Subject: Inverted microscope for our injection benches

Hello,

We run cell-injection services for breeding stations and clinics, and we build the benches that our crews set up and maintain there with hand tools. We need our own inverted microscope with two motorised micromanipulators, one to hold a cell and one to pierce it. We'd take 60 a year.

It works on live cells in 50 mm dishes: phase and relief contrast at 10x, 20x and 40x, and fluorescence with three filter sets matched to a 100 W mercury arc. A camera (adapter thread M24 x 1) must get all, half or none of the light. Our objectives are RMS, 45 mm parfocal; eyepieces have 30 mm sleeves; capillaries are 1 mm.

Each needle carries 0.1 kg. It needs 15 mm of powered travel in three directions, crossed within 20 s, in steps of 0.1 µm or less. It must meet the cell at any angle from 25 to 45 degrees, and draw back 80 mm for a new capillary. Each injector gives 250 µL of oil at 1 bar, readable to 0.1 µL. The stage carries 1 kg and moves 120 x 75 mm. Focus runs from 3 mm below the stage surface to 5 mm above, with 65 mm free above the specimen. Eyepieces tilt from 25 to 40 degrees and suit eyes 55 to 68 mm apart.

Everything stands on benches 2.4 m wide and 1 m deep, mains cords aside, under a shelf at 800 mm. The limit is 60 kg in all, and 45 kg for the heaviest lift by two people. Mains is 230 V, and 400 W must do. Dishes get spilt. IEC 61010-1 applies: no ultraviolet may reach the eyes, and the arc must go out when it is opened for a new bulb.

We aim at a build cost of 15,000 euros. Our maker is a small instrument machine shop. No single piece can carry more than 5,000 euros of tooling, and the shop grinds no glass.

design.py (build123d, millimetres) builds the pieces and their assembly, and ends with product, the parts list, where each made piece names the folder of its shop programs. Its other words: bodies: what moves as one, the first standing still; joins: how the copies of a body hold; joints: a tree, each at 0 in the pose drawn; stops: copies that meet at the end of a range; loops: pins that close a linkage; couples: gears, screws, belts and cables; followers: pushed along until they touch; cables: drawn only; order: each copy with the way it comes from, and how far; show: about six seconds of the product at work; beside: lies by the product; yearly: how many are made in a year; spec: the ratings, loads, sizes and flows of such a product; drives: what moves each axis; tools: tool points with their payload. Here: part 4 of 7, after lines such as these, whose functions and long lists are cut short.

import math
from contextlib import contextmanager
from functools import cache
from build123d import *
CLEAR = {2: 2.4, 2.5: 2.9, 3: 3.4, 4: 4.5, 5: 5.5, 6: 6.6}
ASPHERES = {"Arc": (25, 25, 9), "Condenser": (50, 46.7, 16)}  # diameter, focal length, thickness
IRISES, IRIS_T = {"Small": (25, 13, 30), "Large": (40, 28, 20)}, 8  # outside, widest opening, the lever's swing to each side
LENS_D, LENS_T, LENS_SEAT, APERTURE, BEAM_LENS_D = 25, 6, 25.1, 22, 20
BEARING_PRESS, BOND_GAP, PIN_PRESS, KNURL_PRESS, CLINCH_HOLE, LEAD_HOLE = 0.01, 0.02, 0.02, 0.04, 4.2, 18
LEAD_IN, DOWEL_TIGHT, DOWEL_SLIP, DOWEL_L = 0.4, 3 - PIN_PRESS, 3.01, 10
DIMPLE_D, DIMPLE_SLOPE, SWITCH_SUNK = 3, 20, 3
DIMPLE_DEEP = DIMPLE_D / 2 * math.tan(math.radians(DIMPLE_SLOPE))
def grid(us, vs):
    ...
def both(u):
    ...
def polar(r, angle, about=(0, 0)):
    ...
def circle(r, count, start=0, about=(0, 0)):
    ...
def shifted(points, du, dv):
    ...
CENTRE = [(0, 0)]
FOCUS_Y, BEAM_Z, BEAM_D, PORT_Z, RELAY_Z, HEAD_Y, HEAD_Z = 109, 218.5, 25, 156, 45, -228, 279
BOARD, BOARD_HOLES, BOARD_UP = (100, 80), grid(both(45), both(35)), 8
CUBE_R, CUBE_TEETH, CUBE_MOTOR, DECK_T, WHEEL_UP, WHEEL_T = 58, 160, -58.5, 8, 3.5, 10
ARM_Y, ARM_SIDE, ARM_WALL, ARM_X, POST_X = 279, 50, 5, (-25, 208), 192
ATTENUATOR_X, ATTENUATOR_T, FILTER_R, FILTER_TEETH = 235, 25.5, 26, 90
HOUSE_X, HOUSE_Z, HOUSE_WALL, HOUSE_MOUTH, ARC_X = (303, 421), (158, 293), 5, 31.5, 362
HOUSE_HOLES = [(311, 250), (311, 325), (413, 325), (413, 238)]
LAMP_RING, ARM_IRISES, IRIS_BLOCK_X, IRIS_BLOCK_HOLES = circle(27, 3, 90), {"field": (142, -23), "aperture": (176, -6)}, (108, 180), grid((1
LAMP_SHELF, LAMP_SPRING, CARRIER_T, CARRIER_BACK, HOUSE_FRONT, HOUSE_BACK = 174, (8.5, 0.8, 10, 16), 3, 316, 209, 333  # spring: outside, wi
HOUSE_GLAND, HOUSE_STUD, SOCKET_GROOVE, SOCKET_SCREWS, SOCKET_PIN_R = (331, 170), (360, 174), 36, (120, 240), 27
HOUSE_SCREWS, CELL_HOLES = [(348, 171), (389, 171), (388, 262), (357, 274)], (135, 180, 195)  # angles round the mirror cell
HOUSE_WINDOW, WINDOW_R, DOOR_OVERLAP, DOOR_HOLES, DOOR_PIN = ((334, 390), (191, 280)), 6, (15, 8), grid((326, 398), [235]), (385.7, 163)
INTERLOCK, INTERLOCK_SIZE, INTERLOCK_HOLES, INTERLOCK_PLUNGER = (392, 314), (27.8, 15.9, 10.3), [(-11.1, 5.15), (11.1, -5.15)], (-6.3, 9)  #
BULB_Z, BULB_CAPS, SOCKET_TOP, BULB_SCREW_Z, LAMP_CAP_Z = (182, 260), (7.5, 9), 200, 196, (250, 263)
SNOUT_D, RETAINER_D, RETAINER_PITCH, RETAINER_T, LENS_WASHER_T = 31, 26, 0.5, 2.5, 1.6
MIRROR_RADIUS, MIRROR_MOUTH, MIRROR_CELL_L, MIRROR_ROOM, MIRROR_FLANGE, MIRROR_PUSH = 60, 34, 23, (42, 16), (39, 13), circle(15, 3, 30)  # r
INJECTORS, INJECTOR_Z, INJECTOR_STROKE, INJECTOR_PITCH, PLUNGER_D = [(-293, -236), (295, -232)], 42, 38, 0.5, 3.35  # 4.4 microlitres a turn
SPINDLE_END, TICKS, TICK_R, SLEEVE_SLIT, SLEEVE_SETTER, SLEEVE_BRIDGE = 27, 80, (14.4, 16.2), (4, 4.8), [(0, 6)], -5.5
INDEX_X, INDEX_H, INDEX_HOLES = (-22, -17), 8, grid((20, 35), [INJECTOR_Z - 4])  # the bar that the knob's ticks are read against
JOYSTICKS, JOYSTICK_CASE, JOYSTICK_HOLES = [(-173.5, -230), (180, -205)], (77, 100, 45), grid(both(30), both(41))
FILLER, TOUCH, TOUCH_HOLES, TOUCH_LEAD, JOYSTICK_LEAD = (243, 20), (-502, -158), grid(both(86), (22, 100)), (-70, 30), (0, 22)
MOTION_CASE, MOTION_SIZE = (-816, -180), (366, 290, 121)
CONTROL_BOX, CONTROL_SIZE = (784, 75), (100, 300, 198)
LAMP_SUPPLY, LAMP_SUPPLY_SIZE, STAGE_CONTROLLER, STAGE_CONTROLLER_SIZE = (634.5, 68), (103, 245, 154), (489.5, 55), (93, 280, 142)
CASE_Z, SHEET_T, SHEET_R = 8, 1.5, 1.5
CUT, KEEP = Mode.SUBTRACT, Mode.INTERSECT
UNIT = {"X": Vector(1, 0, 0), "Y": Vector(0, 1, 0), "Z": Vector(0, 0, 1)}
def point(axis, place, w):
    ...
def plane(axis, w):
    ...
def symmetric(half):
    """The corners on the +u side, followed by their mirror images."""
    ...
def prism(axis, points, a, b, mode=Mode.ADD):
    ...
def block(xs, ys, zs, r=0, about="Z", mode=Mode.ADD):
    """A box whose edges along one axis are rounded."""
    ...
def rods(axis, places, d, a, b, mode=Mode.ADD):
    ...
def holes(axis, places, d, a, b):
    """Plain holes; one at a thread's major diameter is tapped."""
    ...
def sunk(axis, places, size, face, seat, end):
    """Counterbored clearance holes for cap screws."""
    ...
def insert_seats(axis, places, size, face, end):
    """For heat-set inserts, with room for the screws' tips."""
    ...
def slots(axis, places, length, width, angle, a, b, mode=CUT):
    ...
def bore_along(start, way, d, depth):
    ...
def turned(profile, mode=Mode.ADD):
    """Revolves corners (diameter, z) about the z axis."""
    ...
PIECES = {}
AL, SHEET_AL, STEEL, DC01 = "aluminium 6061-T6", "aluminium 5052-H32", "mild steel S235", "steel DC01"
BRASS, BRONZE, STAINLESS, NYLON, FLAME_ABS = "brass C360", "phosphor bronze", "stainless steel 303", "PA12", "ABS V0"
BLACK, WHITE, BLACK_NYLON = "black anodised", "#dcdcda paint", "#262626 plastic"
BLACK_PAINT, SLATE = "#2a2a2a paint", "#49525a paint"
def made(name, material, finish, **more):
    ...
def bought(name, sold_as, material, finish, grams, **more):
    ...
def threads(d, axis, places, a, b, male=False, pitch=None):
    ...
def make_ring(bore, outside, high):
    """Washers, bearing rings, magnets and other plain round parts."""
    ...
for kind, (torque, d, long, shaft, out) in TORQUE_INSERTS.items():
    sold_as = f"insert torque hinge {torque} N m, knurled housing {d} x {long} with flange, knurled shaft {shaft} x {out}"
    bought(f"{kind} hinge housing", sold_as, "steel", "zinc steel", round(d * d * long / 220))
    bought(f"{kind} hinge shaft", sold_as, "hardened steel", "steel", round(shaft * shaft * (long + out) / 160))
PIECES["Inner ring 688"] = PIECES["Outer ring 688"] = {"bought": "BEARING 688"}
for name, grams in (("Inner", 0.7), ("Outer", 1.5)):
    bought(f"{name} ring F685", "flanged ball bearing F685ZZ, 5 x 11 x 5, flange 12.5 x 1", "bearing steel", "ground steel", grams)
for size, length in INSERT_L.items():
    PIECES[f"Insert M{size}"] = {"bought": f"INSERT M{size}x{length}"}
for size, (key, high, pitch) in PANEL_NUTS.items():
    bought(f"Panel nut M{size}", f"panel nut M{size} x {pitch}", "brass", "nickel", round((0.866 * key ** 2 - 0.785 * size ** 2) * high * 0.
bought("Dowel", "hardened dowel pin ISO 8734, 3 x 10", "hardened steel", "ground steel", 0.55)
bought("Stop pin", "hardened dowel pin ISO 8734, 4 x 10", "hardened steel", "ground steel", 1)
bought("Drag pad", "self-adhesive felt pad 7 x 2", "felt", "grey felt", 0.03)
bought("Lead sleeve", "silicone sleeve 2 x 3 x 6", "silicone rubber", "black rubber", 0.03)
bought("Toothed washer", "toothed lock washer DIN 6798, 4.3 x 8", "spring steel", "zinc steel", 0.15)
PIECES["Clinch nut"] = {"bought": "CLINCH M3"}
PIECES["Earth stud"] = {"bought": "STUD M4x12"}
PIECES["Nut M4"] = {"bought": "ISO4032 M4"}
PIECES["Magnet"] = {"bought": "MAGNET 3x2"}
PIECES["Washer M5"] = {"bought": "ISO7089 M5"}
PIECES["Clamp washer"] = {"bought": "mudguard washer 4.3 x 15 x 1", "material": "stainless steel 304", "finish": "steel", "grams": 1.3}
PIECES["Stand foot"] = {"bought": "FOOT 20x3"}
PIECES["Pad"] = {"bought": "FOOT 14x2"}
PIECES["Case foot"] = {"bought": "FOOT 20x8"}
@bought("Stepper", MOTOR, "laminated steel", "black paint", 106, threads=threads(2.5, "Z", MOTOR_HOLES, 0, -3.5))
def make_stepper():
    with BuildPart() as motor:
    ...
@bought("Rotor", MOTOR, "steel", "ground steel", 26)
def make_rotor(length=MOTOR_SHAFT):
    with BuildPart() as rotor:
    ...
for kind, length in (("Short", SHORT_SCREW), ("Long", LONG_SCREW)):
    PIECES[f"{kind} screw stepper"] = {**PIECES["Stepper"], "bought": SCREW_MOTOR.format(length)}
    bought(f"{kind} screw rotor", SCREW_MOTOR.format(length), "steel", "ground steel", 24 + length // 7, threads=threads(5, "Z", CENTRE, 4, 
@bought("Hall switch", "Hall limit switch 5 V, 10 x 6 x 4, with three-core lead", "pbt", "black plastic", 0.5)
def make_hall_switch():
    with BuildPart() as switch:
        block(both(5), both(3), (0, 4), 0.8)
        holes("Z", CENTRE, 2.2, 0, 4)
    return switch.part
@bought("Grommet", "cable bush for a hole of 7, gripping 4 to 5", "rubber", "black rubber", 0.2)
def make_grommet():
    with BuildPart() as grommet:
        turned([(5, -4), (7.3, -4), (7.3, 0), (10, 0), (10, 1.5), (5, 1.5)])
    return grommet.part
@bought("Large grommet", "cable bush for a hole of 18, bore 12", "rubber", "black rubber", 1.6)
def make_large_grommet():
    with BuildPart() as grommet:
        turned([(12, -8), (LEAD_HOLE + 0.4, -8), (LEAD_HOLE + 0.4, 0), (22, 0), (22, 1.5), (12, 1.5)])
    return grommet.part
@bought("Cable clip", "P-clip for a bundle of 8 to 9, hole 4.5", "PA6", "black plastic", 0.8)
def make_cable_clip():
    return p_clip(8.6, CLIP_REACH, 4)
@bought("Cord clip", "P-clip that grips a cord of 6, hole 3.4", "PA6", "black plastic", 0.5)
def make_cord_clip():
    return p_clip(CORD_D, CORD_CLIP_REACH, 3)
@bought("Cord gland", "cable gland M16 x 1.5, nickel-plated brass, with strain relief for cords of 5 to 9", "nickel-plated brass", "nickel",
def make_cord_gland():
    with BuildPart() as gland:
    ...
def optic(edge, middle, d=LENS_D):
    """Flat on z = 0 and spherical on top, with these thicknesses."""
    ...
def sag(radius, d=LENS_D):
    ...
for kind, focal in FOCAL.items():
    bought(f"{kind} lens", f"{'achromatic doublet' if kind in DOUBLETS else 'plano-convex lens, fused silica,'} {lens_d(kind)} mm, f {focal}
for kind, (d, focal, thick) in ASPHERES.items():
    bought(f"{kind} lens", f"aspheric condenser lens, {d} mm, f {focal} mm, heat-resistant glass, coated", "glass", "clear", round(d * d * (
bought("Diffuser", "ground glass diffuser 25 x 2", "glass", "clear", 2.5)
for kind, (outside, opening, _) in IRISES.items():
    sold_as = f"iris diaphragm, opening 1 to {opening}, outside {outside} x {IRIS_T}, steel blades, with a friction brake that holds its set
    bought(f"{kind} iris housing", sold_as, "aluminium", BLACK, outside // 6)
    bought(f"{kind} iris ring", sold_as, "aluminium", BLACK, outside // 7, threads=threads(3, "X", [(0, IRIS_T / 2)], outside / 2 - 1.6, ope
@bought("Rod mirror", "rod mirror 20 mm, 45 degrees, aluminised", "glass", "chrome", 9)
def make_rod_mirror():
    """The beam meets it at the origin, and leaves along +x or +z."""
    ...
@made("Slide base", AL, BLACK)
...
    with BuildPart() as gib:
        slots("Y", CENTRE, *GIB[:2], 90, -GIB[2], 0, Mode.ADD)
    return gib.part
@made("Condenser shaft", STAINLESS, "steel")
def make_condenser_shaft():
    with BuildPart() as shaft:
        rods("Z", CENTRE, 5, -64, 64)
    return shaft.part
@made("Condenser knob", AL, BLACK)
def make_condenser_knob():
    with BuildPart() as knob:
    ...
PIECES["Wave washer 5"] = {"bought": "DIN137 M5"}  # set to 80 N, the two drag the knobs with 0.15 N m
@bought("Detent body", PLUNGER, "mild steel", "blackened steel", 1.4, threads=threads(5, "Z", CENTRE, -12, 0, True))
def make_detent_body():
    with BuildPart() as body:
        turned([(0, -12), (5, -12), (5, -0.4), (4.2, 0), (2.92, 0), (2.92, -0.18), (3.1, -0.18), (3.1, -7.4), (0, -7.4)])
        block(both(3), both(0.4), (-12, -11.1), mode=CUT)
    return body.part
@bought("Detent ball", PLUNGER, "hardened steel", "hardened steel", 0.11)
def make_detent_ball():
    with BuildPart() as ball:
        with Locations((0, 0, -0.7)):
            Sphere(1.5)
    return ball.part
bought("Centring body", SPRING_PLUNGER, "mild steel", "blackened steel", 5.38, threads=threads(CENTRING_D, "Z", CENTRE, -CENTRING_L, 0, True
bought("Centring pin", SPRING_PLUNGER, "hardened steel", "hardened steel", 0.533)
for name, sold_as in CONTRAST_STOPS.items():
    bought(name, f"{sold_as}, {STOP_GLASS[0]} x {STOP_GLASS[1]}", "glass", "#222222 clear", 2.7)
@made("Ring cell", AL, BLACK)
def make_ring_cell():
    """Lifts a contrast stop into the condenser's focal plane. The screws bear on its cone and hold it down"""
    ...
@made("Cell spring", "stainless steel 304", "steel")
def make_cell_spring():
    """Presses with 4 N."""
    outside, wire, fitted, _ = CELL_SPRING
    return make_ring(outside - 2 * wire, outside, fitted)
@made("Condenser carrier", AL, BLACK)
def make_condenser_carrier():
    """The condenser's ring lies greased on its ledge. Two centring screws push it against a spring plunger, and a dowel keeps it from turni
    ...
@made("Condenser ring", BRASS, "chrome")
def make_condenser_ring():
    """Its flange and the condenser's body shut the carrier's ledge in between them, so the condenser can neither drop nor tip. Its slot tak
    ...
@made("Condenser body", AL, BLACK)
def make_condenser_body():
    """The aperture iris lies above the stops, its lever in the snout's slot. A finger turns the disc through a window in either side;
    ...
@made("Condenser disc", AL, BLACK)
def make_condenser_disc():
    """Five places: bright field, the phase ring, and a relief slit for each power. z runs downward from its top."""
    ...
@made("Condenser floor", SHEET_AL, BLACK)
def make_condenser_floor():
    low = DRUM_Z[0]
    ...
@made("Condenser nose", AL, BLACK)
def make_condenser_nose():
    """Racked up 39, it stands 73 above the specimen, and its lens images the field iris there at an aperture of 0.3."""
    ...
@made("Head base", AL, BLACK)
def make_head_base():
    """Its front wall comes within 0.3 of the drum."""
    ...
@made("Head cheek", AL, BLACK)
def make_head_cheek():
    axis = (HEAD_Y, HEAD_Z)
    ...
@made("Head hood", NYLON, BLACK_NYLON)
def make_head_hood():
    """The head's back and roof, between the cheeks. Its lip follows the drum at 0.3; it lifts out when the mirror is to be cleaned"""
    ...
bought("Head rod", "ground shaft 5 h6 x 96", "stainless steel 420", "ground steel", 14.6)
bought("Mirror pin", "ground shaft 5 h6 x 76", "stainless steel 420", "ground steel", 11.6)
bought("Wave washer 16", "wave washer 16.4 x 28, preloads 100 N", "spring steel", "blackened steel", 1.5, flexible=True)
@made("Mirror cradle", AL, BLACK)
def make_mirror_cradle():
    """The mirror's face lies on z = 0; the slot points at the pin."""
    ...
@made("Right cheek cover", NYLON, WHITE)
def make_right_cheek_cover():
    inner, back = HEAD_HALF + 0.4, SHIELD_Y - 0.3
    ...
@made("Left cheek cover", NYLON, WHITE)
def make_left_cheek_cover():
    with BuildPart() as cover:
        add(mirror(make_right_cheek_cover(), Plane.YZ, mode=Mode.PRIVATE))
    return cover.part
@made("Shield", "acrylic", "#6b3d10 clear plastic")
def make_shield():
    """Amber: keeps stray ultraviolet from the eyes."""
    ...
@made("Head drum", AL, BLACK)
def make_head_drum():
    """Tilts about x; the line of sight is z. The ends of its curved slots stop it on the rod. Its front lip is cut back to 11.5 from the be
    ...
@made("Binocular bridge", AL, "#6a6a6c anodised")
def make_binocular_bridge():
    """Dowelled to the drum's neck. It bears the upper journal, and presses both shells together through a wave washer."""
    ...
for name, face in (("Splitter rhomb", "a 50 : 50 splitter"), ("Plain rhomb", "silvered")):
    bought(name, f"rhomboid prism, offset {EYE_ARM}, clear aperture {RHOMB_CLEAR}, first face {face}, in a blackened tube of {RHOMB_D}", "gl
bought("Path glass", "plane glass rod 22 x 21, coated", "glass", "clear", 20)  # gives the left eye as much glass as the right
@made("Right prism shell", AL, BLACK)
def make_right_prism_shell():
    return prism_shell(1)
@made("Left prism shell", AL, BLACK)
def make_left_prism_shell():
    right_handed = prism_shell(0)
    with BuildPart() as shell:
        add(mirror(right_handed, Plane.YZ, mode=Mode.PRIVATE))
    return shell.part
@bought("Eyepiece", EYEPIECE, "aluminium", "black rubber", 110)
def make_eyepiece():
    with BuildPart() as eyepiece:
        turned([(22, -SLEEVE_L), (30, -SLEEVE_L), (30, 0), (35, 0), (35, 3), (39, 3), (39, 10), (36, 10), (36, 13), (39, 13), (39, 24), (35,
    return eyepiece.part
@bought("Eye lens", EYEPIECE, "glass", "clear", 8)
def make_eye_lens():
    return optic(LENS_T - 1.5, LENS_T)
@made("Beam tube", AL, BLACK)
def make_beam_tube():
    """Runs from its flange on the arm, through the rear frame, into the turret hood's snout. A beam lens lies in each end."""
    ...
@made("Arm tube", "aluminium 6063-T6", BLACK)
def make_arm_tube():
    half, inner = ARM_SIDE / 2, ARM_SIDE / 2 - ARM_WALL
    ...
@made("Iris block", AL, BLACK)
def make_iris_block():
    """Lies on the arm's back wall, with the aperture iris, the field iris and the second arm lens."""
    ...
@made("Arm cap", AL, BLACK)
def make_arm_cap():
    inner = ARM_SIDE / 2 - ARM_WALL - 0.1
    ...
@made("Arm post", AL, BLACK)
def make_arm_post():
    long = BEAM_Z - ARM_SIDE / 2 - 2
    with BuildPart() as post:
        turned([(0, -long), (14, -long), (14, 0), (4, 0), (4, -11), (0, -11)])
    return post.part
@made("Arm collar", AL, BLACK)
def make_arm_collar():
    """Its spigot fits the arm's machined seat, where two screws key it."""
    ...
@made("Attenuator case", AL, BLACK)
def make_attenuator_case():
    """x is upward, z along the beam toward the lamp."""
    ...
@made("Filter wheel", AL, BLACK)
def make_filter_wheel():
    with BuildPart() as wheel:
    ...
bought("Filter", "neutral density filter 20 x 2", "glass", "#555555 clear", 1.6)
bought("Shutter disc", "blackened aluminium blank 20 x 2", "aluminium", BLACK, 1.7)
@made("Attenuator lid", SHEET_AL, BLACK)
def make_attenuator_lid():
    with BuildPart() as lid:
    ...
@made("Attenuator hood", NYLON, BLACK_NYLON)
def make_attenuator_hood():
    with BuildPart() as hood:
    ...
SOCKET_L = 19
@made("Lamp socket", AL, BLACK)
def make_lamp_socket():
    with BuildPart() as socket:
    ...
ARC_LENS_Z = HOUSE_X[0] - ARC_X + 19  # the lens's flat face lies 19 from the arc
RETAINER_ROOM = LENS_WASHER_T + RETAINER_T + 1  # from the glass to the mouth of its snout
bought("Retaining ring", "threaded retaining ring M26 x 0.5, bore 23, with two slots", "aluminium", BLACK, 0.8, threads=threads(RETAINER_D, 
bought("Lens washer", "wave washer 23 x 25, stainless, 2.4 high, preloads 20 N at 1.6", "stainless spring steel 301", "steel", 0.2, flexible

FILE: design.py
def retainer_mouth(glass):
    """Corners of a snout's bore, from the glass's face at that z out to its mouth below."""
    return [(LENS_SEAT, glass - 0.1), (RETAINER_D, glass - 0.1), (RETAINER_D, glass - RETAINER_ROOM), (SNOUT_D, glass - RETAINER_ROOM)]


@made("Lamp spigot", AL, BLACK, threads=threads(RETAINER_D, "Z", CENTRE, ARC_LENS_Z - RETAINER_ROOM, ARC_LENS_Z - 0.1, pitch=RETAINER_PITCH))
def make_lamp_spigot():
    """A ring and a wave washer hold the arc lens against the shoulder in its snout, with no glue. A dowel clocks it, and two set screws in its groove keep the lamp house on when the lever is slack."""
    long, (d, _, thick) = HOUSE_X[0] - ATTENUATOR_X - ATTENUATOR_T - 2 - SOCKET_L - 4.5, ASPHERES["Arc"]
    dome = thick - 2
    shoulder = ARC_LENS_Z + thick - sag(dome / 2 + d * d / 8 / dome, APERTURE)
    with BuildPart() as spigot:
        turned([*retainer_mouth(ARC_LENS_Z), (SNOUT_D, 0), (74, 0), (74, long - 1), (72, long), (39.95, long), (39.95, long + 1.8), (SOCKET_GROOVE, long + 1.8), (SOCKET_GROOVE, long + 7.2),
                (39.95, long + 7.2), (39.95, long + 10.5), (39, long + 11), (APERTURE, long + 11), (APERTURE, shoulder), (LENS_SEAT, shoulder)])
        sunk("Z", LAMP_RING, 4, long, 7, 0)
        holes("Z", [(0, -SOCKET_PIN_R)], 3.1, long, long - 6)
    return spigot.part


@made("Clamp lever", STAINLESS, "blackened steel", threads=threads(5, "Z", CENTRE, 0, 14, True))
def make_clamp_lever():
    with BuildPart() as lever:
        turned([(0, 0), (3.8, 0), (5, 0.6), (5, 14), (3.8, 14), (3.8, 16), (6, 16), (6, 20), (9, 24), (9, 39), (7, 40), (0, 40)])
    return lever.part


def house_section():
    (left, right), w = HOUSE_X, HOUSE_WALL
    outside = [(left, 243), (343, HOUSE_FRONT), (396, HOUSE_FRONT), (right, 230), (right, HOUSE_BACK), (left, HOUSE_BACK)]
    hollow = [(left + w, 258), (left + 14, 258), (left + 14, 238), (345, HOUSE_FRONT + w), (394, HOUSE_FRONT + w), (right - 14, 226), (right - 14, 246), (right - w, 246),
              (right - w, 317), (right - 14, 317), (right - 14, HOUSE_BACK - w), (left + 14, HOUSE_BACK - w), (left + 14, 317), (left + w, 317)]
    return outside, hollow


HOUSE_KNOBS = {(359, 286): 4, (360, 233): 4, (383, 234): 6}  # place and thread. They set the arc's height, its side and its focus, by 2 each way


@made("Lamp house", "aluminium 6063-T6", BLACK_PAINT)
def make_lamp_house():
    (outside, hollow), (left, right) = house_section(), HOUSE_X
    with BuildPart() as house:
        prism("Z", outside, *HOUSE_Z)
        prism("Z", hollow, *HOUSE_Z, CUT)
        holes("X", [(ARM_Y, BEAM_Z)], HOUSE_MOUTH, left, ARC_X)
        holes("X", [(ARM_Y, BEAM_Z)], MIRROR_MOUTH, ARC_X, right)
        block(HOUSE_WINDOW[0], (HOUSE_BACK, HOUSE_BACK - HOUSE_WALL), HOUSE_WINDOW[1], WINDOW_R, "Y", CUT)
        holes("Y", [DOOR_PIN], 5.5, HOUSE_BACK, HOUSE_BACK - HOUSE_WALL)
        holes("X", shifted(LAMP_RING, ARM_Y, BEAM_Z), 4, left, right)
        holes("Y", HOUSE_SCREWS, 3, HOUSE_FRONT, HOUSE_FRONT + HOUSE_WALL)
        for place, d in HOUSE_KNOBS.items():
            holes("Y", [place], CLEAR[d], HOUSE_FRONT, HOUSE_FRONT + HOUSE_WALL)
        holes("Y", [HOUSE_GLAND], 16, HOUSE_BACK, HOUSE_BACK - HOUSE_WALL)  # M16 x 1.5
        holes("Y", [HOUSE_STUD, *DOOR_HOLES], 4, HOUSE_BACK, HOUSE_BACK - HOUSE_WALL)
        holes("Z", HOUSE_HOLES, 4, HOUSE_Z[0], HOUSE_Z[0] + 12)
        holes("Z", HOUSE_HOLES, 4, HOUSE_Z[1], HOUSE_Z[1] - 12)
    return house.part


@made("Lamp door", SHEET_AL, BLACK_PAINT)
def make_lamp_door():
    """The bulb is changed through it, and the three knobs keep their setting. The pin in its leg presses the interlock"""
    (left, right), (low, top) = [(a - over, b + over) for (a, b), over in zip(HOUSE_WINDOW, DOOR_OVERLAP)]
    x, z = DOOR_PIN
    with BuildPart() as door:
        prism("Y", [(left, low, 3), (x - 10, low, 2), (x - 10, z - 8, 3), (right, z - 8, 3), (right, top, 3), (left, top, 3)], HOUSE_BACK, HOUSE_BACK + 2)
        holes("Y", DOOR_HOLES, CLEAR[4], HOUSE_BACK, HOUSE_BACK + 2)
        holes("Y", [DOOR_PIN], 4, HOUSE_BACK, HOUSE_BACK + 2)
    return door.part

PIECES["Door pin"] = {"bought": "STUD M4x12"}


@bought("Interlock switch", "microswitch V3, pin plunger, normally open, 250 V 5 A, for 125 C", "PBT", "black plastic", 6)
def make_interlock_switch():
    (long, wide, high), (x, y) = INTERLOCK_SIZE, INTERLOCK_PLUNGER
    with BuildPart() as switch:
        block(both(long / 2), both(wide / 2), (0, high), 2)
        block((x - 1.4, x + 1.4), (0, y), (3, high - 3))
        holes("Z", INTERLOCK_HOLES, 3.1, 0, high)
    return switch.part


HOLDER_HOLES, BAFFLE_HOLES = grid((ARC_X - 14, ARC_X + 14), [ARM_Y]), grid((ARC_X - 18, ARC_X + 18), [236])


CARRIER_FRONT = HOUSE_FRONT + HOUSE_WALL + LAMP_SPRING[2]
LAMP_CARRIER = (ARC_X, (CARRIER_FRONT + CARRIER_BACK) / 2, LAMP_SHELF - CARRIER_T)


@made("Lamp carrier", DC01, "blackened steel")
def make_lamp_carrier():
    """Hangs on the three sprung knobs. Its shelf hides the arc from the floor's slots and catches splinters; the air rises round it."""
    (x, y, z), half = LAMP_CARRIER, (CARRIER_BACK - CARRIER_FRONT) / 2
    with BuildPart() as carrier:
        channel("X", half, 0, HOUSE_Z[1] - 2 - z, CARRIER_T, CARRIER_T, -24, 30)
        block(both(40), (0, 2 * half), (20, 200), mode=CUT)
        holes("Z", shifted(HOLDER_HOLES, -x, -y), CLEAR[4], 0, CARRIER_T)
        holes("Z", [(0, ARM_Y - y)], 9, 0, CARRIER_T)
        for (u, v), d in HOUSE_KNOBS.items():
            holes("Y", [(u - x, v - z)], d, -half, CARRIER_T - half)
    return carrier.part


@made("Lamp spring", "stainless steel 304", "steel")
def make_lamp_spring():
    """Presses with 12 N."""
    outside, wire, fitted, _ = LAMP_SPRING
    return make_ring(outside - 2 * wire, outside, fitted)


@made("House floor", SHEET_AL, BLACK_PAINT)
def make_house_floor():
    """All its slots lie in the shadow of the lamp carrier's shelf."""
    low = HOUSE_Z[0]
    with BuildPart() as floor:
        prism("Z", house_section()[0], low - 3, low)
        holes("Z", HOUSE_HOLES, CLEAR[4], low - 3, low)
        slots("Z", grid([ARC_X + 2], (244, 254, 264, 294, 304)), 44, 5, 0, low - 3, low)
        holes("Z", shifted(INTERLOCK_HOLES, *INTERLOCK), 3, low - 3, low)
    return floor.part


@made("Chimney", AL, BLACK_PAINT)
def make_chimney():
    low, top = HOUSE_Z[1], 321
    with BuildPart() as chimney:
        prism("Z", house_section()[0], low, low + 3)
        prism("Z", [(HOUSE_X[0], 247, 2), (320, 232, 2), (407, 232, 2), (407, 320, 2), (HOUSE_X[0], 320, 2)], low + 3, top)
        block((324, 401), (240, 314), (low, top - 3), 7, mode=CUT)
        slots("Z", grid(range(332, 397, 9), [277]), 62, 4.2, 90, top - 3, top)
        sunk("Z", HOUSE_HOLES, 4, top, low + 3, low)
        holes("Z", BAFFLE_HOLES, 3, low, low + 8)
    return chimney.part


@made("Light baffle", SHEET_AL, BLACK)
def make_light_baffle():
    """Hides the arc from the chimney's slots; the air passes at both sides."""
    with BuildPart() as baffle:
        block((334, 392), (231, 316), (HOUSE_Z[1] - 2, HOUSE_Z[1]), 3)
        holes("Z", BAFFLE_HOLES, CLEAR[3], HOUSE_Z[1] - 2, HOUSE_Z[1])
    return baffle.part


@made("Mirror cell", AL, BLACK_PAINT)
def make_mirror_cell():
    """Three screws push the mirror's holder and one pulls it: they tilt and focus the arc's image onto the arc. The holes in its side are vents."""
    (room, floor), long = MIRROR_ROOM, MIRROR_CELL_L
    with BuildPart() as cell:
        turned([(room, 0), (66, 0), (66, long - 2), (62, long), (0, long), (0, floor), (room, floor)])
        sunk("Z", LAMP_RING, 4, long, 7, 0)
        sunk("Z", CENTRE, 4, long, long - 4, floor)
        holes("Z", MIRROR_PUSH, 3, long, floor)
        for angle in CELL_HOLES:
            bore_along((*polar(33, angle), floor - 2.5), Vector(*polar(-1, angle)), 2.5, 14)
    return cell.part


MIRROR_MIDDLE = LENS_T - sag(MIRROR_RADIUS)
MIRROR_BACK = round(ARC_X + MIRROR_RADIUS + MIRROR_MIDDLE - HOUSE_X[1], 1)  # the arc lies at the mirror's centre of curvature
MIRROR_RIM = MIRROR_BACK - LENS_T


@made("Mirror holder", AL, BLACK, threads=threads(RETAINER_D, "Z", CENTRE, MIRROR_RIM - RETAINER_ROOM, MIRROR_RIM - 0.1, pitch=RETAINER_PITCH))
def make_mirror_holder():
    """A ring and a wave washer hold the rear mirror in it, with no glue"""
    flange, end = MIRROR_FLANGE
    with BuildPart() as holder:
        turned([*retainer_mouth(MIRROR_RIM), (SNOUT_D, end - 7), (flange, end - 7), (flange, end), (4, end), (4, MIRROR_BACK), (LENS_SEAT, MIRROR_BACK)])
    return holder.part


@bought("Rear mirror", f"concave mirror 25 mm, radius {MIRROR_RADIUS}, aluminised", "glass", "chrome", 7)
def make_rear_mirror():
    return optic(LENS_T, MIRROR_MIDDLE)


@bought("Lamp holder", "ceramic holder for a mercury short-arc lamp, with a clamping socket and an earthed foot", "ceramic", "white", 45,
        threads=threads(4, "Z", grid(both(14), [0]), 0, 8) + threads(3, "Y", [(0, BULB_SCREW_Z - LAMP_SHELF)], 7, BULB_CAPS[0] / 2))
def make_lamp_holder():
    top, floor, bore = SOCKET_TOP - LAMP_SHELF, BULB_Z[0] - LAMP_SHELF, BULB_CAPS[0] + 0.1
    with BuildPart() as holder:
        turned([(0, 0), (38, 0), (38, 10), (14, 10), (14, top), (bore, top), (bore, floor), (0, floor)])
        holes("Z", grid(both(14), [0]), 4, 0, 8)
        holes("Y", [(0, BULB_SCREW_Z - LAMP_SHELF)], 3, 8, 0)
    return holder.part


@bought("Arc lamp", "mercury short-arc lamp 20 V 100 W, caps 7.5 and 9", "glass", "clear", 14)
def make_arc_lamp():
    """The arc is at its origin."""
    (low, top), (lower_cap, upper_cap) = [z - BEAM_Z for z in BULB_Z], BULB_CAPS
    with BuildPart() as lamp:
        turned([(0, low), (lower_cap, low), (lower_cap, -9), (12, -3), (12, 3), (7, 9), (7, top - 12), (upper_cap, top - 12), (upper_cap, top), (0, top)])
    return lamp.part


@bought("Lamp cap", "clamping terminal for the upper cap of a mercury short-arc lamp, on a flexible lead", "nickel-plated brass", "nickel", 15, threads=threads(3, "Y", [(0, 5)], 8, BULB_CAPS[1] / 2))
def make_lamp_cap():
    (low, top), bore = LAMP_CAP_Z, BULB_CAPS[1] + 0.1
    with BuildPart() as cap:
        turned([(bore, 0), (16, 0), (16, top - low), (0, top - low), (0, BULB_Z[1] - low), (bore, BULB_Z[1] - low)])
        holes("Y", [(0, 5)], 3, 9, 0)
    return cap.part


# ---------------------------------------------------------------- injector: z runs from the knob toward the outlet
@made("Injector base", AL, BLACK)
def make_injector_base():
    with BuildPart() as base:
        block(both(22), (-32, 86), (2, 14), 4)
        prism("Y", symmetric([(17, 14), (17, INJECTOR_Z + 17, 16.5)]), 15, 40)
        holes("Y", [(0, INJECTOR_Z)], 16.02, 15, 40)
        holes("X", [(27, INJECTOR_Z)], 4, 0, 17)
        holes("X", INDEX_HOLES, 3, INDEX_X[1], INDEX_X[1] + 7)
    return base.part


@made("Injector index", AL, BLACK)
def make_injector_index():
    """Runs beside the knob, its top level with the spindle's axis. The knob's face counts the turns on its lines, and the ticks that pass its edge are counted for the rest."""
    (left, right), low, half = INDEX_X, INJECTOR_Z - INDEX_H, round(INJECTOR_STROKE / INJECTOR_PITCH / 2)
    turns = [INJECTOR_PITCH * k - 40 for k in range(-half, half + 1)]
    with BuildPart() as index:
        block(INDEX_X, (-62, 40), (low, INJECTOR_Z))
        block((right - 1, right), (-62, 10), (low, INJECTOR_Z), mode=CUT)  # clears the knob by 0.5
        holes("X", INDEX_HOLES, CLEAR[3], left, right)
        with BuildSketch(plane("Z", INJECTOR_Z - 0.1)) as lines:
            for every, long in ((1, 2.5), (10, 4)):
                with Locations(*[(right - long / 2, y) for y in turns[::every]]):
                    Rectangle(long, 0.15)
        extrude(lines.sketch, 1, dir=UNIT["Z"], mode=CUT)
    return index.part


def injector_sleeve_blank():
    with BuildPart() as sleeve:
        turned([(8, 0), (15, 0), (16, 0.5), (16, 56), (12, 56), (12, 46), (8.5, 46), (8.5, 10), (8, 10)])
        holes("Z", SLEEVE_SETTER, CLEAR[2], 0, SLEEVE_SLIT[1])
        holes("Z", SLEEVE_SETTER, 2, SLEEVE_SLIT[1], 11)
    return sleeve.part


@made("Injector sleeve", BRASS, "chrome", threads=threads(8, "Z", CENTRE, 0, 10, pitch=INJECTOR_PITCH) + threads(12, "Z", CENTRE, 56, 48, pitch=1))
def make_injector_sleeve():
    """A screw draws the slit in its nut together until the spindle has no backlash."""
    with BuildPart() as sleeve:
        add(injector_sleeve_blank())
        block(both(9), (SLEEVE_BRIDGE, 9), SLEEVE_SLIT, mode=CUT)
    return sleeve.part


@made("Injector barrel", STAINLESS, "steel", threads=threads(12, "Z", CENTRE, 49, 54, True, 1) + threads(5, "Z", CENTRE, 98, 93.5))
def make_injector_barrel():
    with BuildPart() as barrel:
        turned([(7, 49), (11, 49), (12, 49.5), (12, 54), (10.4, 54), (10.4, 56), (16, 56), (16, 97), (15, 98), (5, 98), (5, 92), (4.2, 92), (4.2, 52), (7, 52)])
    return barrel.part


@bought("Plunger seal", "lip seal 3.1 x 7.5 x 3, NBR", "rubber NBR", "black rubber", 0.13)
def make_plunger_seal():
    """Squeezed 17 % between plunger and barrel."""
    return make_ring(3.1, 7.5, 3)


@made("Seal gland", BRONZE, "bronze")
def make_seal_gland():
    """Shuts the seal in, and stops the spindle."""
    return make_ring(3.6, 10.8, 3)


@bought("Tube fitting", "push-in fitting M5 for 2 mm tube, with its gasket, 10 bar", "nickel-plated brass", "nickel", 1.7, threads=threads(5, "Z", CENTRE, 0, -3.5, True))
def make_tube_fitting():
    with BuildPart() as fitting:
        prism("Z", circle(7 / math.sqrt(3), 6), 0, 5)
        turned([(0, -3.5), (5, -3.5), (5, 0), (6, 0), (6, 9), (0, 9)])
        holes("Z", CENTRE, 1.2, -3.5, 1)
        holes("Z", CENTRE, 2, 1, 9)
    return fitting.part


@made("Injector spindle", STAINLESS, "steel", threads=threads(8, "Z", CENTRE, -22, SPINDLE_END, True, INJECTOR_PITCH))
def make_injector_spindle():
    with BuildPart() as spindle:
        turned([(0, -34), (6, -34), (6, -22), (8, -22), (8, SPINDLE_END - 0.4), (7.2, SPINDLE_END), (PLUNGER_D + 0.03, SPINDLE_END), (PLUNGER_D + 0.03, 16), (0, 16)])
    return spindle.part


@bought("Plunger", "ground pin 3.35 x 55, hardened", "stainless steel 420", "ground steel", 3.8)
def make_plunger():
    return make_ring(0, PLUNGER_D, 55)


@made("Injector knob", AL, BLACK)
def make_injector_knob():
    """A tick is 55 nanolitres."""
    with BuildPart() as knob:
        turned([(0, -46), (20, -46), (22, -45), (22, -40), (33, -40), (35, -39), (35, -22), (6.02, -22), (6.02, -35), (0, -35)])
        holes("Z", circle(19.9, 16, 11.25), 6.4, -40, -22)
        holes("X", [(0, -28)], 4, 0, 18)
        with BuildSketch(plane("Z", -40)) as ticks:
            with PolarLocations(sum(TICK_R) / 2, TICKS):
                Rectangle(TICK_R[1] - TICK_R[0], 0.2)
        extrude(ticks.sketch, 0.1, dir=UNIT["Z"], mode=CUT)
    return knob.part


# ---------------------------------------------------------------- joysticks, filling stand and touch panel
@made("Joystick case", NYLON, "#ececea paint")
def make_joystick_case():
    wide, deep, high = JOYSTICK_CASE
    with BuildPart() as case:
        block(both(wide / 2), both(deep / 2), (2, high), 4)
        fillet(case.faces().sort_by(Axis.Z)[-1].edges(), 1.5)
        block(both(wide / 2 - 2.5), both(deep / 2 - 2.5), (2, high - 3), 2, mode=CUT)
        for x, y in JOYSTICK_HOLES:
            block((x * 0.83, x * 1.22), (y * 0.87, y * 1.17), (7.5, high - 2))
        insert_seats("Z", JOYSTICK_HOLES, 3, 7.5, 18)
        holes("Z", CENTRE, 22.4, high, high - 3)
        holes("Y", [JOYSTICK_LEAD], 7, 40, deep)
    return case.part


@made("Joystick floor", STEEL, BLACK_PAINT)
def make_joystick_floor():
    wide, deep, _ = JOYSTICK_CASE
    with BuildPart() as floor:
        block(both(wide / 2 - 2.8), both(deep / 2 - 2.8), (2, 7.5), 2.5)
        sunk("Z", JOYSTICK_HOLES, 3, 2, 5.2, 7.5)
    return floor.part


JOYSTICK = "three-axis Hall joystick 5 V, RS-485, with twist knob, sprung to centre, bush M22 x 1"


@bought("Joystick base", JOYSTICK, "PA6", "black rubber", 40, threads=threads(22, "Z", CENTRE, 0, -6, True, 1))
def make_joystick_base():
    with BuildPart() as base:
        turned([(0, -26), (20, -26), (20, -6), (22, -6), (22, 0), (43, 0), (43, 3), (36, 5), (35, 9), (27, 10), (26, 14), (19, 15), (17, 19), (15, 19), (8, 6), (0, 6)])
        with Locations((0, 0, 3)):
            Sphere(6.05, mode=CUT)
    return base.part


@bought("Joystick stick", JOYSTICK, "aluminium", "black plastic", 16)
def make_joystick_stick():
    with BuildPart() as stick:
        turned([(0, 3), (4, 3), (4, 25), (18, 25), (24, 29), (20, 46), (15, 49), (0, 49)])
        with Locations((0, 0, 3)):
            Sphere(6)
    return stick.part


FILLER_HOLES = grid((-1, 13), [31])


@made("Filler base", AL, BLACK)
def make_filler_base():
    with BuildPart() as base:
        block((-21, 45), (-35, 45), (2, 22), 6)
        sunk("Z", FILLER_HOLES + [(4, -4)], 4, 2, 12, 22)
    return base.part


@made("Filler column", AL, BLACK)
def make_filler_column():
    with BuildPart() as column:
        block(both(21), (20, 42), (22, 130))
        prism("Z", [(-21, 42), (-21, 0), (-10, -22, 2), (18, -22, 2), (29, 0), (29, 42)], 130, 171)
        holes("Z", FILLER_HOLES, 4, 22, 35)
        holes("Z", [(4, -4)], 17.1, 130, 171)
        holes("Y", [(4, 150)], 4, -22, -4)
    return column.part


@made("Oil cup", AL, "#45464a anodised")
def make_oil_cup():
    with BuildPart() as cup:
        turned([(4, 0), (30, 0), (30, 34), (29, 34), (29, 36), (30, 36), (30, 74), (29, 75), (20, 75), (20, 16), (0, 16), (0, 12), (4, 12)])
    return cup.part


@bought("Syringe", "syringe 10 mL, barrel 17", "PP", "white plastic", 8)
def make_syringe():
    with BuildPart() as syringe:
        turned([(0, 0), (4, 0), (4, 8), (17, 12), (17, 88), (15, 88), (15, 14), (0, 14)])
    return syringe.part


TOUCH_SLOPE = Plane((0, 41.5, 76.5), (1, 0, 0), (0, -55, 83)).location


@made("Touch case", NYLON, "#ececea paint")
def make_touch_case():
    with BuildPart() as case:
        prism("X", [(8, 2), (113, 2), (113, 104, 6), (83, 104, 6), (0, 49, 4)], -97.5, 97.5)
        prism("Y", symmetric([(93, 2), (97.5, 48, 20), (97.5, 104, 6)]), -5, 120, KEEP)
        prism("X", [(11, 2), (110, 2), (110, 100), (85, 100), (4, 46)], -90.5, 90.5, CUT)
        for x, y in TOUCH_HOLES:
            block((x * 0.94, x * 1.06), (y - 6, y + 6), (7.5, 24))
        with Locations(TOUCH_SLOPE):
            Box(148, 74, 5, mode=CUT)
            Box(136, 62, 16, mode=CUT)
        insert_seats("Z", TOUCH_HOLES, 3, 7.5, 18)
        holes("Y", [TOUCH_LEAD], 7, 105, 115)
        rods("X", [(62, 52)], 52, 96, 97.6)
        holes("X", [(62, 52)], 7.3, 85, 99)
        holes("X", [(62, 52)], 16, 94.5, 99)
    return case.part


@made("Touch floor", STEEL, BLACK_PAINT)
def make_touch_floor():
    with BuildPart() as floor:
        block(both(90.2), (11.3, 109.7), (2, 7.5), 2.5)
        sunk("Z", TOUCH_HOLES, 3, 2, 5.2, 7.5)
    return floor.part


@made("Touch dial", AL, "aluminium")
def make_touch_dial():
    with BuildPart() as dial:
        turned([(6.02, 0), (46, 0), (46, 12), (44, 13), (6.02, 13)])
        holes("X", [(0, 7)], 4, 0, 24)
    return dial.part


@bought("Touch screen", "6 inch touch display module 5 V 2 W, with controller", "glass", "#8c8f92 plastic", 140)
def make_touch_screen():
    with BuildPart() as screen:
        block(both(73.8), both(36.8), (-2.5, -0.5))
        block(both(66), both(29), (-12, -2.5))
    return screen.part


# ---------------------------------------------------------------- electronics cases
def channel(axis, half, web, tip, t, r, a, b):
    """A sheet bent to a U: its web lies at v = web, its legs at u = +-half end at v = tip."""
    inward = math.copysign(t, tip - web)
    outside, inside = [(half, tip), (half, web, r + t)], [(half - t, web + inward, r), (half - t, tip)]
    prism(axis, [*outside, *[(-p[0], *p[1:]) for p in outside[::-1]], *[(-p[0], *p[1:]) for p in inside[::-1]], *inside], a, b)


SUPPLY_HOLES = grid([0], both(60))
TRAY_SIDE_Z, TRAY_TOP = CASE_Z + 12, CASE_Z + 20
MOTION_SCREWS, MOTION_SUPPLY, MOTION_BOARDS = grid((40, 250), [TRAY_SIDE_Z]), (-120, 150), [(40, 90), (40, 200)]
MOTION_INLET, MOTION_SWITCH, MOTION_GRILLE = (-140, 70), (-90, 70), (165, 64)
SLIDE_PLUGS, BUS_PLUGS = grid(range(140, -41, -36), [44]), grid(range(140, -5, -36), [84])  # six slides; two joysticks, touch panel, stage controller, control box
MOTION_PLUGS = SLIDE_PLUGS + BUS_PLUGS
FUSES, FUSE_L = {"Logic fuse": 1.25, "Drive fuse": 2}, 30  # amperes; the holder's length behind its panel
MOTION_FUSES, CONTROL_FUSES = grid((-66, -44, -22), [104]), grid(both(28), [130])  # the logic or lamp branch first, then the drives
TRAY_STUDS, BACK_STUD, SIDE_STUD = {"motion": (-70, 262), "control": (12, 266)}, (-125, 34), (266, 90)
CONTROL_SCREWS, PANEL_HOLES, CONTROL_SUPPLY = grid((40, 260), [TRAY_SIDE_Z]), grid(both(30), (14, CONTROL_SIZE[1] - 14)), (0, 150)
CONTROL_FAN, CONTROL_SWITCH, INLET_HOLES = (-14, 93), (-31, 33), grid(both(20), [0])
CONTROL_INLET, CONTROL_PLUG, FAN_HOLES, CONTROL_SEAM = (0, 50), (0, 110), grid(both(25), both(25)), 185
CONTROL_BUS, PANEL_SCREW, PANEL_T = (0, 150), (15, 176), 3
PANEL_SCREWS = grid((PANEL_SCREW[0], CONTROL_SIZE[1] - PANEL_SCREW[0]), PANEL_SCREW[1:])
INLET_MOUTH = symmetric([(12, -3), (12, 8), (7, 13)])


def rocker_hole(place, a, b):
    block((place[0] - 6.45, place[0] + 6.45), (a, b), (place[1] - 9.6, place[1] + 9.6), mode=CUT)


def inlet_hole(place, a, b):
    block((place[0] - 13.75, place[0] + 13.75), (a, b), (place[1] - 16, place[1] + 16), 1, "Y", CUT)  # IEC C14 with fuse drawer


@made("Motion tray", DC01, "zinc steel")
def make_motion_tray():
    wide, deep, _ = MOTION_SIZE
    with BuildPart() as tray:
        channel("Y", wide / 2 - 2, CASE_Z, TRAY_TOP, SHEET_T, SHEET_R, 12, deep - 3)
        holes("X", MOTION_SCREWS, CLINCH_HOLE, -wide, wide)
        holes("Z", [TRAY_STUDS["motion"]], 4, 0, 12)
        holes("Z", shifted(SUPPLY_HOLES, *MOTION_SUPPLY), CLEAR[4], 0, 12)
        holes("Z", [p for at in MOTION_BOARDS for p in shifted(BOARD_HOLES, *at)], CLINCH_HOLE, 0, 12)
    return tray.part


@made("Motion wall", SHEET_AL, "#ececea paint")
def make_motion_wall():
    wide, deep, high = MOTION_SIZE
    with BuildPart() as wall:
        channel("Z", wide / 2, 0, deep, 2, 8, CASE_Z + 3, high - 2)
        holes("X", MOTION_SCREWS, CLEAR[3], -wide, wide)
        grille = [(13 * (i + j % 2 / 2), 9 * j) for i in range(-7, 8) for j in range(-4, 5)]
        holes("X", shifted([(u, v) for u, v in grille if abs(u) + 1.2 * abs(v) < 90], *MOTION_GRILLE), 6, -wide, wide)
    return wall.part


@made("Motion lid", SHEET_AL, "#ececea paint")
def make_motion_lid():
    wide, deep, high = MOTION_SIZE
    with BuildPart() as lid:
        prism("Z", symmetric([(wide / 2, 0, 10), (wide / 2, deep)]), high - 2, high)
    return lid.part


@made("Motion back", SHEET_AL, "#ececea paint")
def make_motion_back():
    wide, deep, high = MOTION_SIZE
    with BuildPart() as back:
        block(both(wide / 2 - 2), (deep - 2, deep), (CASE_Z + 3, high - 2))
        inlet_hole(MOTION_INLET, deep - 2, deep)
        holes("Y", shifted(INLET_HOLES, *MOTION_INLET), CLINCH_HOLE, deep - 2, deep)
        holes("Y", [BACK_STUD], 4, deep - 2, deep)
        rocker_hole(MOTION_SWITCH, deep - 2, deep)
        holes("Y", SLIDE_PLUGS, 16.3, deep - 2, deep)
        holes("Y", BUS_PLUGS + MOTION_FUSES, 12.3, deep - 2, deep)
    return back.part


@made("Control tray", DC01, "zinc steel")
def make_control_tray():
    wide, deep, _ = CONTROL_SIZE
    with BuildPart() as tray:
        channel("Y", wide / 2 - SHEET_T, CASE_Z, TRAY_TOP, SHEET_T, SHEET_R, 6.3, deep - 6.3)
        holes("X", CONTROL_SCREWS, CLINCH_HOLE, -wide, wide)
        holes("Z", [TRAY_STUDS["control"]], 4, 0, 12)
        holes("Z", shifted(SUPPLY_HOLES, *CONTROL_SUPPLY) + PANEL_HOLES, CLEAR[4], 0, 12)
    return tray.part


def control_side_holes():
    wide = CONTROL_SIZE[0]
    holes("X", CONTROL_SCREWS + PANEL_SCREWS, CLEAR[3], -wide, wide)
    slots("X", grid((105, 200), range(120, 177, 8)), 80, 3, 0, -wide, wide)


@made("Control cover", DC01, WHITE)
def make_control_cover():
    # Too deep to fold as a U, so its right side is welded on
    wide, deep, high = CONTROL_SIZE
    with BuildPart() as cover:
        channel("Y", wide / 2, high, CASE_Z + 1, SHEET_T, SHEET_R, 6.3, deep - 6.3)
        block((0, wide), (0, deep), (0, CONTROL_SEAM), mode=CUT)
        control_side_holes()
    return cover.part


@made("Control side", DC01, WHITE)
def make_control_side():
    wide, deep, _ = CONTROL_SIZE
    with BuildPart() as side:
        block((wide / 2 - SHEET_T, wide / 2), (6.3, deep - 6.3), (CASE_Z + 1, CONTROL_SEAM))
        holes("X", [SIDE_STUD], 4, 0, wide)
        control_side_holes()
    return side.part


def control_panel():
    """A panel whose face lies at y = 0, with a sill that is screwed to the tray, and a flange inside the cover that is screwed to it at the top."""
    wide, _, high = CONTROL_SIZE
    block(both(wide / 2), (0, 6), (CASE_Z, high), 3, "Y")
    inner, (y, z) = wide / 2 - SHEET_T, PANEL_SCREW
    block(both(inner - 0.3), (6, y + 6), (TRAY_TOP + 2, high - SHEET_T - 0.3), 2, "Y")
    block(both(wide / 2 - 4.5), (PANEL_T, y + 6), (CASE_Z + 14, high - 4.5), mode=CUT)
    for side in both(1):
        block((side * (inner - 9), side * inner), (2, y + 6), (z - 6, z + 6))
        insert_seats("X", [PANEL_SCREW], 3, side * inner, side * (inner - 7.5))
    block(both(38), (6, 20), (CASE_Z + SHEET_T, CASE_Z + 13))
    insert_seats("Z", PANEL_HOLES[::2], 4, CASE_Z + SHEET_T, CASE_Z + 13)


@made("Control front", FLAME_ABS, SLATE)
def make_control_front():
    """Both panels carry mains parts, so they are of a UL 94 V-0 grade."""
    with BuildPart() as front:
        control_panel()
        rods("Y", shifted(FAN_HOLES, *CONTROL_FAN), 10, 2, 9)
        insert_seats("Y", shifted(FAN_HOLES, *CONTROL_FAN), 4, 9, 2)
        grille = [(5 * i + 2.5 * (j % 2), 4.4 * j) for i in range(-5, 6) for j in range(-5, 6)]
        with BuildSketch(plane("Y", 0)) as honeycomb:
            with Locations(*shifted([p for p in grille if math.hypot(*p) < 23.5], *CONTROL_FAN)):
                RegularPolygon(1.6, 6, major_radius=False, rotation=30)
        extrude(honeycomb.sketch, PANEL_T, dir=UNIT["Y"], mode=CUT)
        rocker_hole(CONTROL_SWITCH, 0, 6)
        for k in range(6):
            x = -14 + 9 * k
            prism("Y", [(x, CASE_Z), (x + 2.2, CASE_Z), (51, CASE_Z + 1.4 * (48.8 - x)), (51, CASE_Z + 1.4 * (51 - x))], 0, 0.9, CUT)
    return front.part


@made("Control back", FLAME_ABS, SLATE)
def make_control_back():
    with BuildPart() as back:
        control_panel()
        block(both(26), (2, 6), (CONTROL_INLET[1] - 19, CONTROL_INLET[1] + 19))
        inlet_hole(CONTROL_INLET, 0, 6)
        insert_seats("Y", shifted(INLET_HOLES, *CONTROL_INLET), 3, 0, 6)
        holes("Y", [CONTROL_PLUG], 20.4, 0, 6)
        holes("Y", [CONTROL_BUS, *CONTROL_FUSES], 12.4, 0, 6)
    return back.part


@bought("Power supply", "enclosed power supply 90-265 V AC 280 W, short-circuit and heat protected: 24 V, 15 V, 12 V and 5 V at 5 A each", "aluminium", "aluminium", 900, threads=threads(4, "Z", SUPPLY_HOLES, 0, 6))
def make_power_supply():
    with BuildPart() as supply:
        block(both(25), both(100), (0, 98))
        holes("Z", SUPPLY_HOLES, 4, 0, 6)
        slots("Z", grid([0], range(-80, 81, 20)), 36, 6, 0, 97, 98)
    return supply.part


@bought("Mains inlet", "IEC C14 inlet with fuse drawer and a 4 A fuse, 250 V", "PA6", "black plastic", 18)
def make_mains_inlet():
    with BuildPart() as inlet:
        block(both(25), both(18), (0, 3), 3)
        block(both(13.5), both(15.5), (-18, 0), 1.2)
        prism("Z", INLET_MOUTH, -12, 3, CUT)
        holes("Z", INLET_HOLES, CLEAR[3], 0, 3)
    return inlet.part


@bought("Mains switch", "snap-in rocker switch 21 x 15, 250 V 6 A", "PA6", "black plastic", 5)
def make_mains_switch():
    with BuildPart() as switch:
        block(both(7.5), both(10.5), (0, 2))
        block(both(6.45), both(9.6), (-13, 0))
        prism("X", [(-8, 2), (8, 2), (8, 5), (0, 3), (-8, 2.5)], -5, 5)
    return switch.part


for name, amperes in FUSES.items():
    bought(name, f"panel fuse holder M12 x 1 with a quick fuse 5 x 20, {amperes} A", "PBT", "black plastic", 6, threads=threads(12, "Z", CENTRE, 0, -9, True, 1))


@cache
def make_fuse_holder():
    with BuildPart() as holder:
        turned([(0, -FUSE_L), (10, -FUSE_L), (10, -9), (12, -9), (12, 0), (15, 0), (15, 3), (11, 3), (11, 7), (0, 7)])
        block(both(6), both(0.6), (5.5, 7), mode=CUT)
    return holder.part


@bought("Earth lug", "insulated crimp lug, ring 4.3 x 8, for 0.5 to 1.5 mm2", "copper, tinned", "tin", 0.6)
def make_earth_lug():
    with BuildPart() as terminal:
        rods("Z", CENTRE, 8, 0, 0.75)
        block((0, 8), both(1.6), (0, 0.75))
        rods("X", [(0, 1.65)], 4.3, 7, 17)
        holes("Z", CENTRE, 4.3, 0, 0.75)
    return terminal.part


MAINS_CORD = "mains cord 3 x 1 mm2, 10 A, with earthed plug CEE 7/7"


@bought("Mains plug", MAINS_CORD, "pvc", "black plastic", 60)
def make_mains_plug():
    with BuildPart() as plug:
        turned([(0, 0), (37, 0), (37, 18), (20, 38), (10, 56), (0, 56)])
        rods("Z", grid(both(9.5), [0]), 4.8, -19, 0)
    return plug.part


@bought("Cord connector", "IEC C13 connector of a mains cord", "pvc", "black plastic", 25)
def make_cord_connector():
    with BuildPart() as connector:
        prism("Z", INLET_MOUTH, -12, 3)
        block(both(14), (-5, 15), (3, 34), 4)
    return connector.part


@bought("Fan", "fan 60 x 15, 24 V 2 W", "PBT", "black plastic", 35)
def make_fan():
    with BuildPart() as fan:
        block(both(30), both(30), (0, 15), 4)
        holes("Z", CENTRE, 57, 0, 15)
        rods("Z", CENTRE, 26, 0, 14)
        for angle in (0, 60, 120):
            slots("Z", CENTRE, 59, 3, angle, 12, 15, Mode.ADD)
        holes("Z", FAN_HOLES, CLEAR[4], 0, 15)
    return fan.part


def cased_unit(size):
    wide, deep, high = size
    block(both(wide / 2), (6, deep), (CASE_Z, high), 3, "Y")
    rods("Z", grid(both(wide / 2 - 14), (24, deep - 24)), 18, 0, CASE_Z)


def unit_front(size):
    wide, _, high = size
    block(both(wide / 2), (0, 6), (CASE_Z, high), 3, "Y")


ARC_SUPPLY = "mains power supply for a mercury lamp, input 100-240 V AC, output 20 V 5 A 100 W DC, with igniter, interlock input, socket for the lamp's cord, hour counter, fuse, switch and earthed case"
STAGE_UNIT = "desktop stage controller for two steppers, 100-240 V AC 60 W, with limit inputs, RS-485 port, fuse, switch and earthed case"


@bought("Lamp supply", ARC_SUPPLY, "steel", WHITE, 2300)
def make_lamp_supply():
    with BuildPart() as supply:
        cased_unit(LAMP_SUPPLY_SIZE)
        block(both(22), (20, 50), (LAMP_SUPPLY_SIZE[2] - 2, LAMP_SUPPLY_SIZE[2]), 4, mode=CUT)
        for side in both(1):
            slots("X", grid((85, 170), range(88, 141, 8)), 70, 3, 0, side * LAMP_SUPPLY_SIZE[0] / 2, side * (LAMP_SUPPLY_SIZE[0] / 2 - 2))
    return supply.part


@bought("Lamp supply front", ARC_SUPPLY, "ABS", SLATE, 120)
def make_lamp_supply_front():
    with BuildPart() as front:
        unit_front(LAMP_SUPPLY_SIZE)
        block((-39, 41), (0, 2), (61, 125), 2, "Y", CUT)
        block((25, 41), (0, 2), (20, 40), mode=CUT)
        prism("X", [(2, 21), (2, 39), (-3, 39), (-1, 30), (-1, 21)], 26, 40)
    return front.part


@bought("Lamp supply window", ARC_SUPPLY, "acrylic", "#1e2226 plastic", 15)
def make_lamp_supply_window():
    with BuildPart() as window:
        block((-39, 41), (0.3, 2), (61, 125), 2, "Y")
        for count, z in ((5, 98), (3, 72)):
            for k in range(count):
                block((-29 + 11.5 * k, -20 + 11.5 * k), (0, 0.9), (z, z + 17), mode=CUT)
    return window.part


@bought("Stage controller", STAGE_UNIT, "aluminium", "#6e695e paint", 1900)
def make_stage_controller():
    with BuildPart() as controller:
        cased_unit(STAGE_CONTROLLER_SIZE)
        for side in both(1):
            for zs in ((24, 28), (116, 126)):
                block((side * 45, side * 47), (20, 260), zs, mode=CUT)
    return controller.part


@bought("Stage controller front", STAGE_UNIT, "aluminium", "#ececea paint", 150)
def make_stage_controller_front():
    with BuildPart() as front:
        unit_front(STAGE_CONTROLLER_SIZE)
        holes("Y", [(32, 27)], 4.5, 0, 1)
        corners = grid(both(42), (CASE_Z + 4.5, STAGE_CONTROLLER_SIZE[2] - 4.5))  # its screws' heads
        rods("Y", corners, 5, -1, 0)
        for corner in corners:
            prism("Y", circle(1.2, 6, 0, corner), -1, 0.5, CUT)
    return front.part


# ================================================================ how it goes together
FRAME = "stand"
AT, BODIES, ORDER = {}, {FRAME: []}, [[]]
JOINS, JOINTS, STOPS, LOOPS, COUPLES, FOLLOWERS, DRIVES, TOOLS, CABLES, BESIDE = ([] for _ in range(10))
HERE = Location()


def frame(origin, x=(1, 0, 0), z=(0, 0, 1)):
    return Plane(origin, x, z).location


def spot(place, p=(0, 0, 0)):
    return [round(c, 4) for c in (place * Pos(p)).position]


def heading(place, way):
    """A direction in a part's own frame, such as "-Y", seen in the product's."""
    v = UNIT[way[1]] * (1 if way[0] == "+" else -1) if isinstance(way, str) else Vector(way)
    return [round(c, 6) for c in (place * Pos(v)).position - place.position]


def facing(way, place, w):
    """A frame at that place whose z points that way."""
    return frame(point(way[1], place, w), (0, 1, 0) if way[1] == "X" else (1, 0, 0), heading(HERE, way))


def copy(name, place, body=FRAME):
    AT.setdefault(name, []).append(place)
    BODIES.setdefault(body, []).append(f"{name}-{len(AT[name])}")
    return BODIES[body][-1]


def step(copies, place=HERE, way="+Z", travel=40):
    """Copies that come in together. A list of moves in place of the way leads from their seat outward."""
    if not ORDER[-1]:
        ORDER[-1].append({"put": copies})
    elif isinstance(way, list):
        ORDER[-1].append({"put": copies, "path": [heading(place, move) for move in way]})
    else:
        ORDER[-1].append({"put": copies, "from": heading(place, way), "travel": travel})
    return copies


def put(name, place=HERE, body=FRAME, way="+Z", travel=40):
    return step([copy(name, place, body)], place, way, travel)[0]


@contextmanager
def group(name, place=HERE, way="+Z", travel=60):
    ORDER.append([])
    yield
    steps = ORDER.pop()
    ORDER[-1].append({"group": name, "steps": steps})
    step(["@" + name], place, way, travel)


def screws(kind, d, length, place, way, places, seat, body=FRAME):
    """Screws whose heads look that way and bear at seat."""
    name = f"{kind} screw M{d}x{length}"
    if kind == "Thumb":
        bought(name, f"knurled thumb screw M{d} x {length}, head {3 * d}", "stainless steel 303", "steel", d * d / 4, threads=threads(d, "Z", CENTRE, 0, -length, True))
    else:
        PIECES[name] = {"bought": f"{dict(Cap='ISO4762', Button='ISO7380', Set='ISO4026')[kind]} M{d}x{length}", "finish": "blackened steel"}
    return step([copy(name, place * facing(way, p, seat), body) for p in places], place, way, length + (22 if kind == "Cap" and d > 3 else 8))


def fixed(name, place, onto, how="glue", body=FRAME, way="+Z", travel=20):
    JOINS.append([put(name, place, body, way, travel), onto, how])
    return JOINS[-1][0]


def inserts(d, place, way, places, face, into, body=FRAME):
    for insert in step([copy(f"Insert M{d}", place * facing(way, p, face), body) for p in places], place, way, 8):
        JOINS.append([insert, into, "press"])


def dowels(place, way, places, face, into, body=FRAME, travel=8):
    """Pressed half into that face, which looks that way."""
    for dowel in step([copy("Dowel", place * facing(way, p, face) * Pos(0, 0, -DOWEL_L / 2), body) for p in places], place, way, travel):
        JOINS.append([dowel, into, "press"])


def toothed_screws(kind, length, way, places, face):
    """M4 screws on toothed washers, which cut through the paint and earth the piece."""
    step([copy("Toothed washer", facing(way, p, face)) for p in places], HERE, way, 30)
    screws(kind, 4, length, HERE, way, places, face + (0.5 if way[0] == "+" else -0.5))


def feet(name, place, places, z, onto):
    for foot in step([copy(name, place * Pos(*p, z)) for p in places], place, "-Z", 10):
        JOINS.append([foot, onto, "glue"])


def joint(name, kind, on, moves, place, way, limits=None, **more):
    JOINTS.append({"name": name, "type": kind, "on": on, "moves": moves, "at": spot(place), "axis": heading(place, way), **({"range": limits} if limits else {}), **more})


def stops(name, limits, low, high):
    STOPS.extend({"joint": name, "at": at, "between": list(pair)} for at, pair in zip(limits, (low, high)))


def cable(d, finish, *runs):
    """Each run: a body, a frame, and points in that frame. The cable bends smoothly through them."""
    stations = [(body, Vector(spot(place, p))) for body, place, *points in runs for p in points]
    ahead = [(b - a).normalized() for (_, a), (_, b) in zip(stations, stations[1:])]
    ways = [(a + b).normalized() for a, b in zip([ahead[0], *ahead], [*ahead, ahead[-1]])]
    CABLES.append({"d": d, "finish": finish, "through": [[body, spot(HERE, p), [round(c, 3) for c in way]] for (body, p), way in zip(stations, ways)]})


def bearing(number, place, outer_body, inner_body, seat, how, way, travel=20):
    rings = step([copy(f"Outer ring {number}", place, outer_body), copy(f"Inner ring {number}", place, inner_body)], place, way, travel)
    JOINS.append([rings[0], seat, how])


def torque_insert(kind, place, housed, housed_body, axle, axle_body):
    """Its housing is pressed into one piece, its shaft into the other."""
    pair = step([copy(f"{kind} hinge housing", place, housed_body), copy(f"{kind} hinge shaft", place, axle_body)], place, travel=42)
    JOINS.extend(([pair[0], housed, "press"], [pair[1], axle, "press"]))
    return pair


def stepper(place, body, rotor_body, kind=None, way="-Z", travel=30):
    names = (f"{kind} screw stepper", f"{kind} screw rotor") if kind else ("Stepper", "Rotor")
    return step([copy(names[0], place, body), copy(names[1], place, rotor_body)], place, way, travel)


def hall_switch(place, body):
    put("Hall switch", place, body, travel=30)
    screws("Cap", 2, 8, place, "+Z", CENTRE, 4, body)


def plunger(name, place, on):
    """A ball plunger whose ball looks along +z."""
    _, ball = step([copy("Detent body", place, on), copy("Detent ball", place, name)], place, "-Z", 20)
    joint(name, "slide", on, name, place, "-Z", (-0.1, 0.8))
    return ball

def click_stop(name, plate, at, on):
    """Under a driven wheel; plate: the face that the wheel's sleeve stands on. It takes 0.16 N m to leave a station."""
    sunk_in = DIMPLE_DEEP - 1.5 / math.cos(math.radians(DIMPLE_SLOPE)) + 1.5
    return plunger(name, plate * Pos(*at, WHEEL_UP + sunk_in - 0.8), on)


def iris(name, kind, place, angle, seat, on, way="+Z", travel=20):
    """Puts an iris in, and bonds it if it has a seat; place: its middle, with x in the middle of the lever's swing. Gives the step that fits the lever."""
    low, (_, opening, swing) = place * Pos(0, 0, -IRIS_T / 2), IRISES[kind]
    housing, ring = step([copy(f"{kind} iris housing", low, on), copy(f"{kind} iris ring", low * Rot(0, 0, angle), name)], place, way, travel)
    if seat:
        JOINS.append([housing, seat, "glue"])
    limits = (-swing - angle, swing - angle)
    joint(name, "hinge", on, name, place, "+Z", limits, holds_by=[ring, housing])

    def lever(length):
        screw, = screws("Thumb", 3, length, place * Rot(0, 0, angle), "+X", CENTRE, opening / 2 + 0.5 + length, name)
        stops(name, limits, (screw, housing), (screw, housing))
    return lever
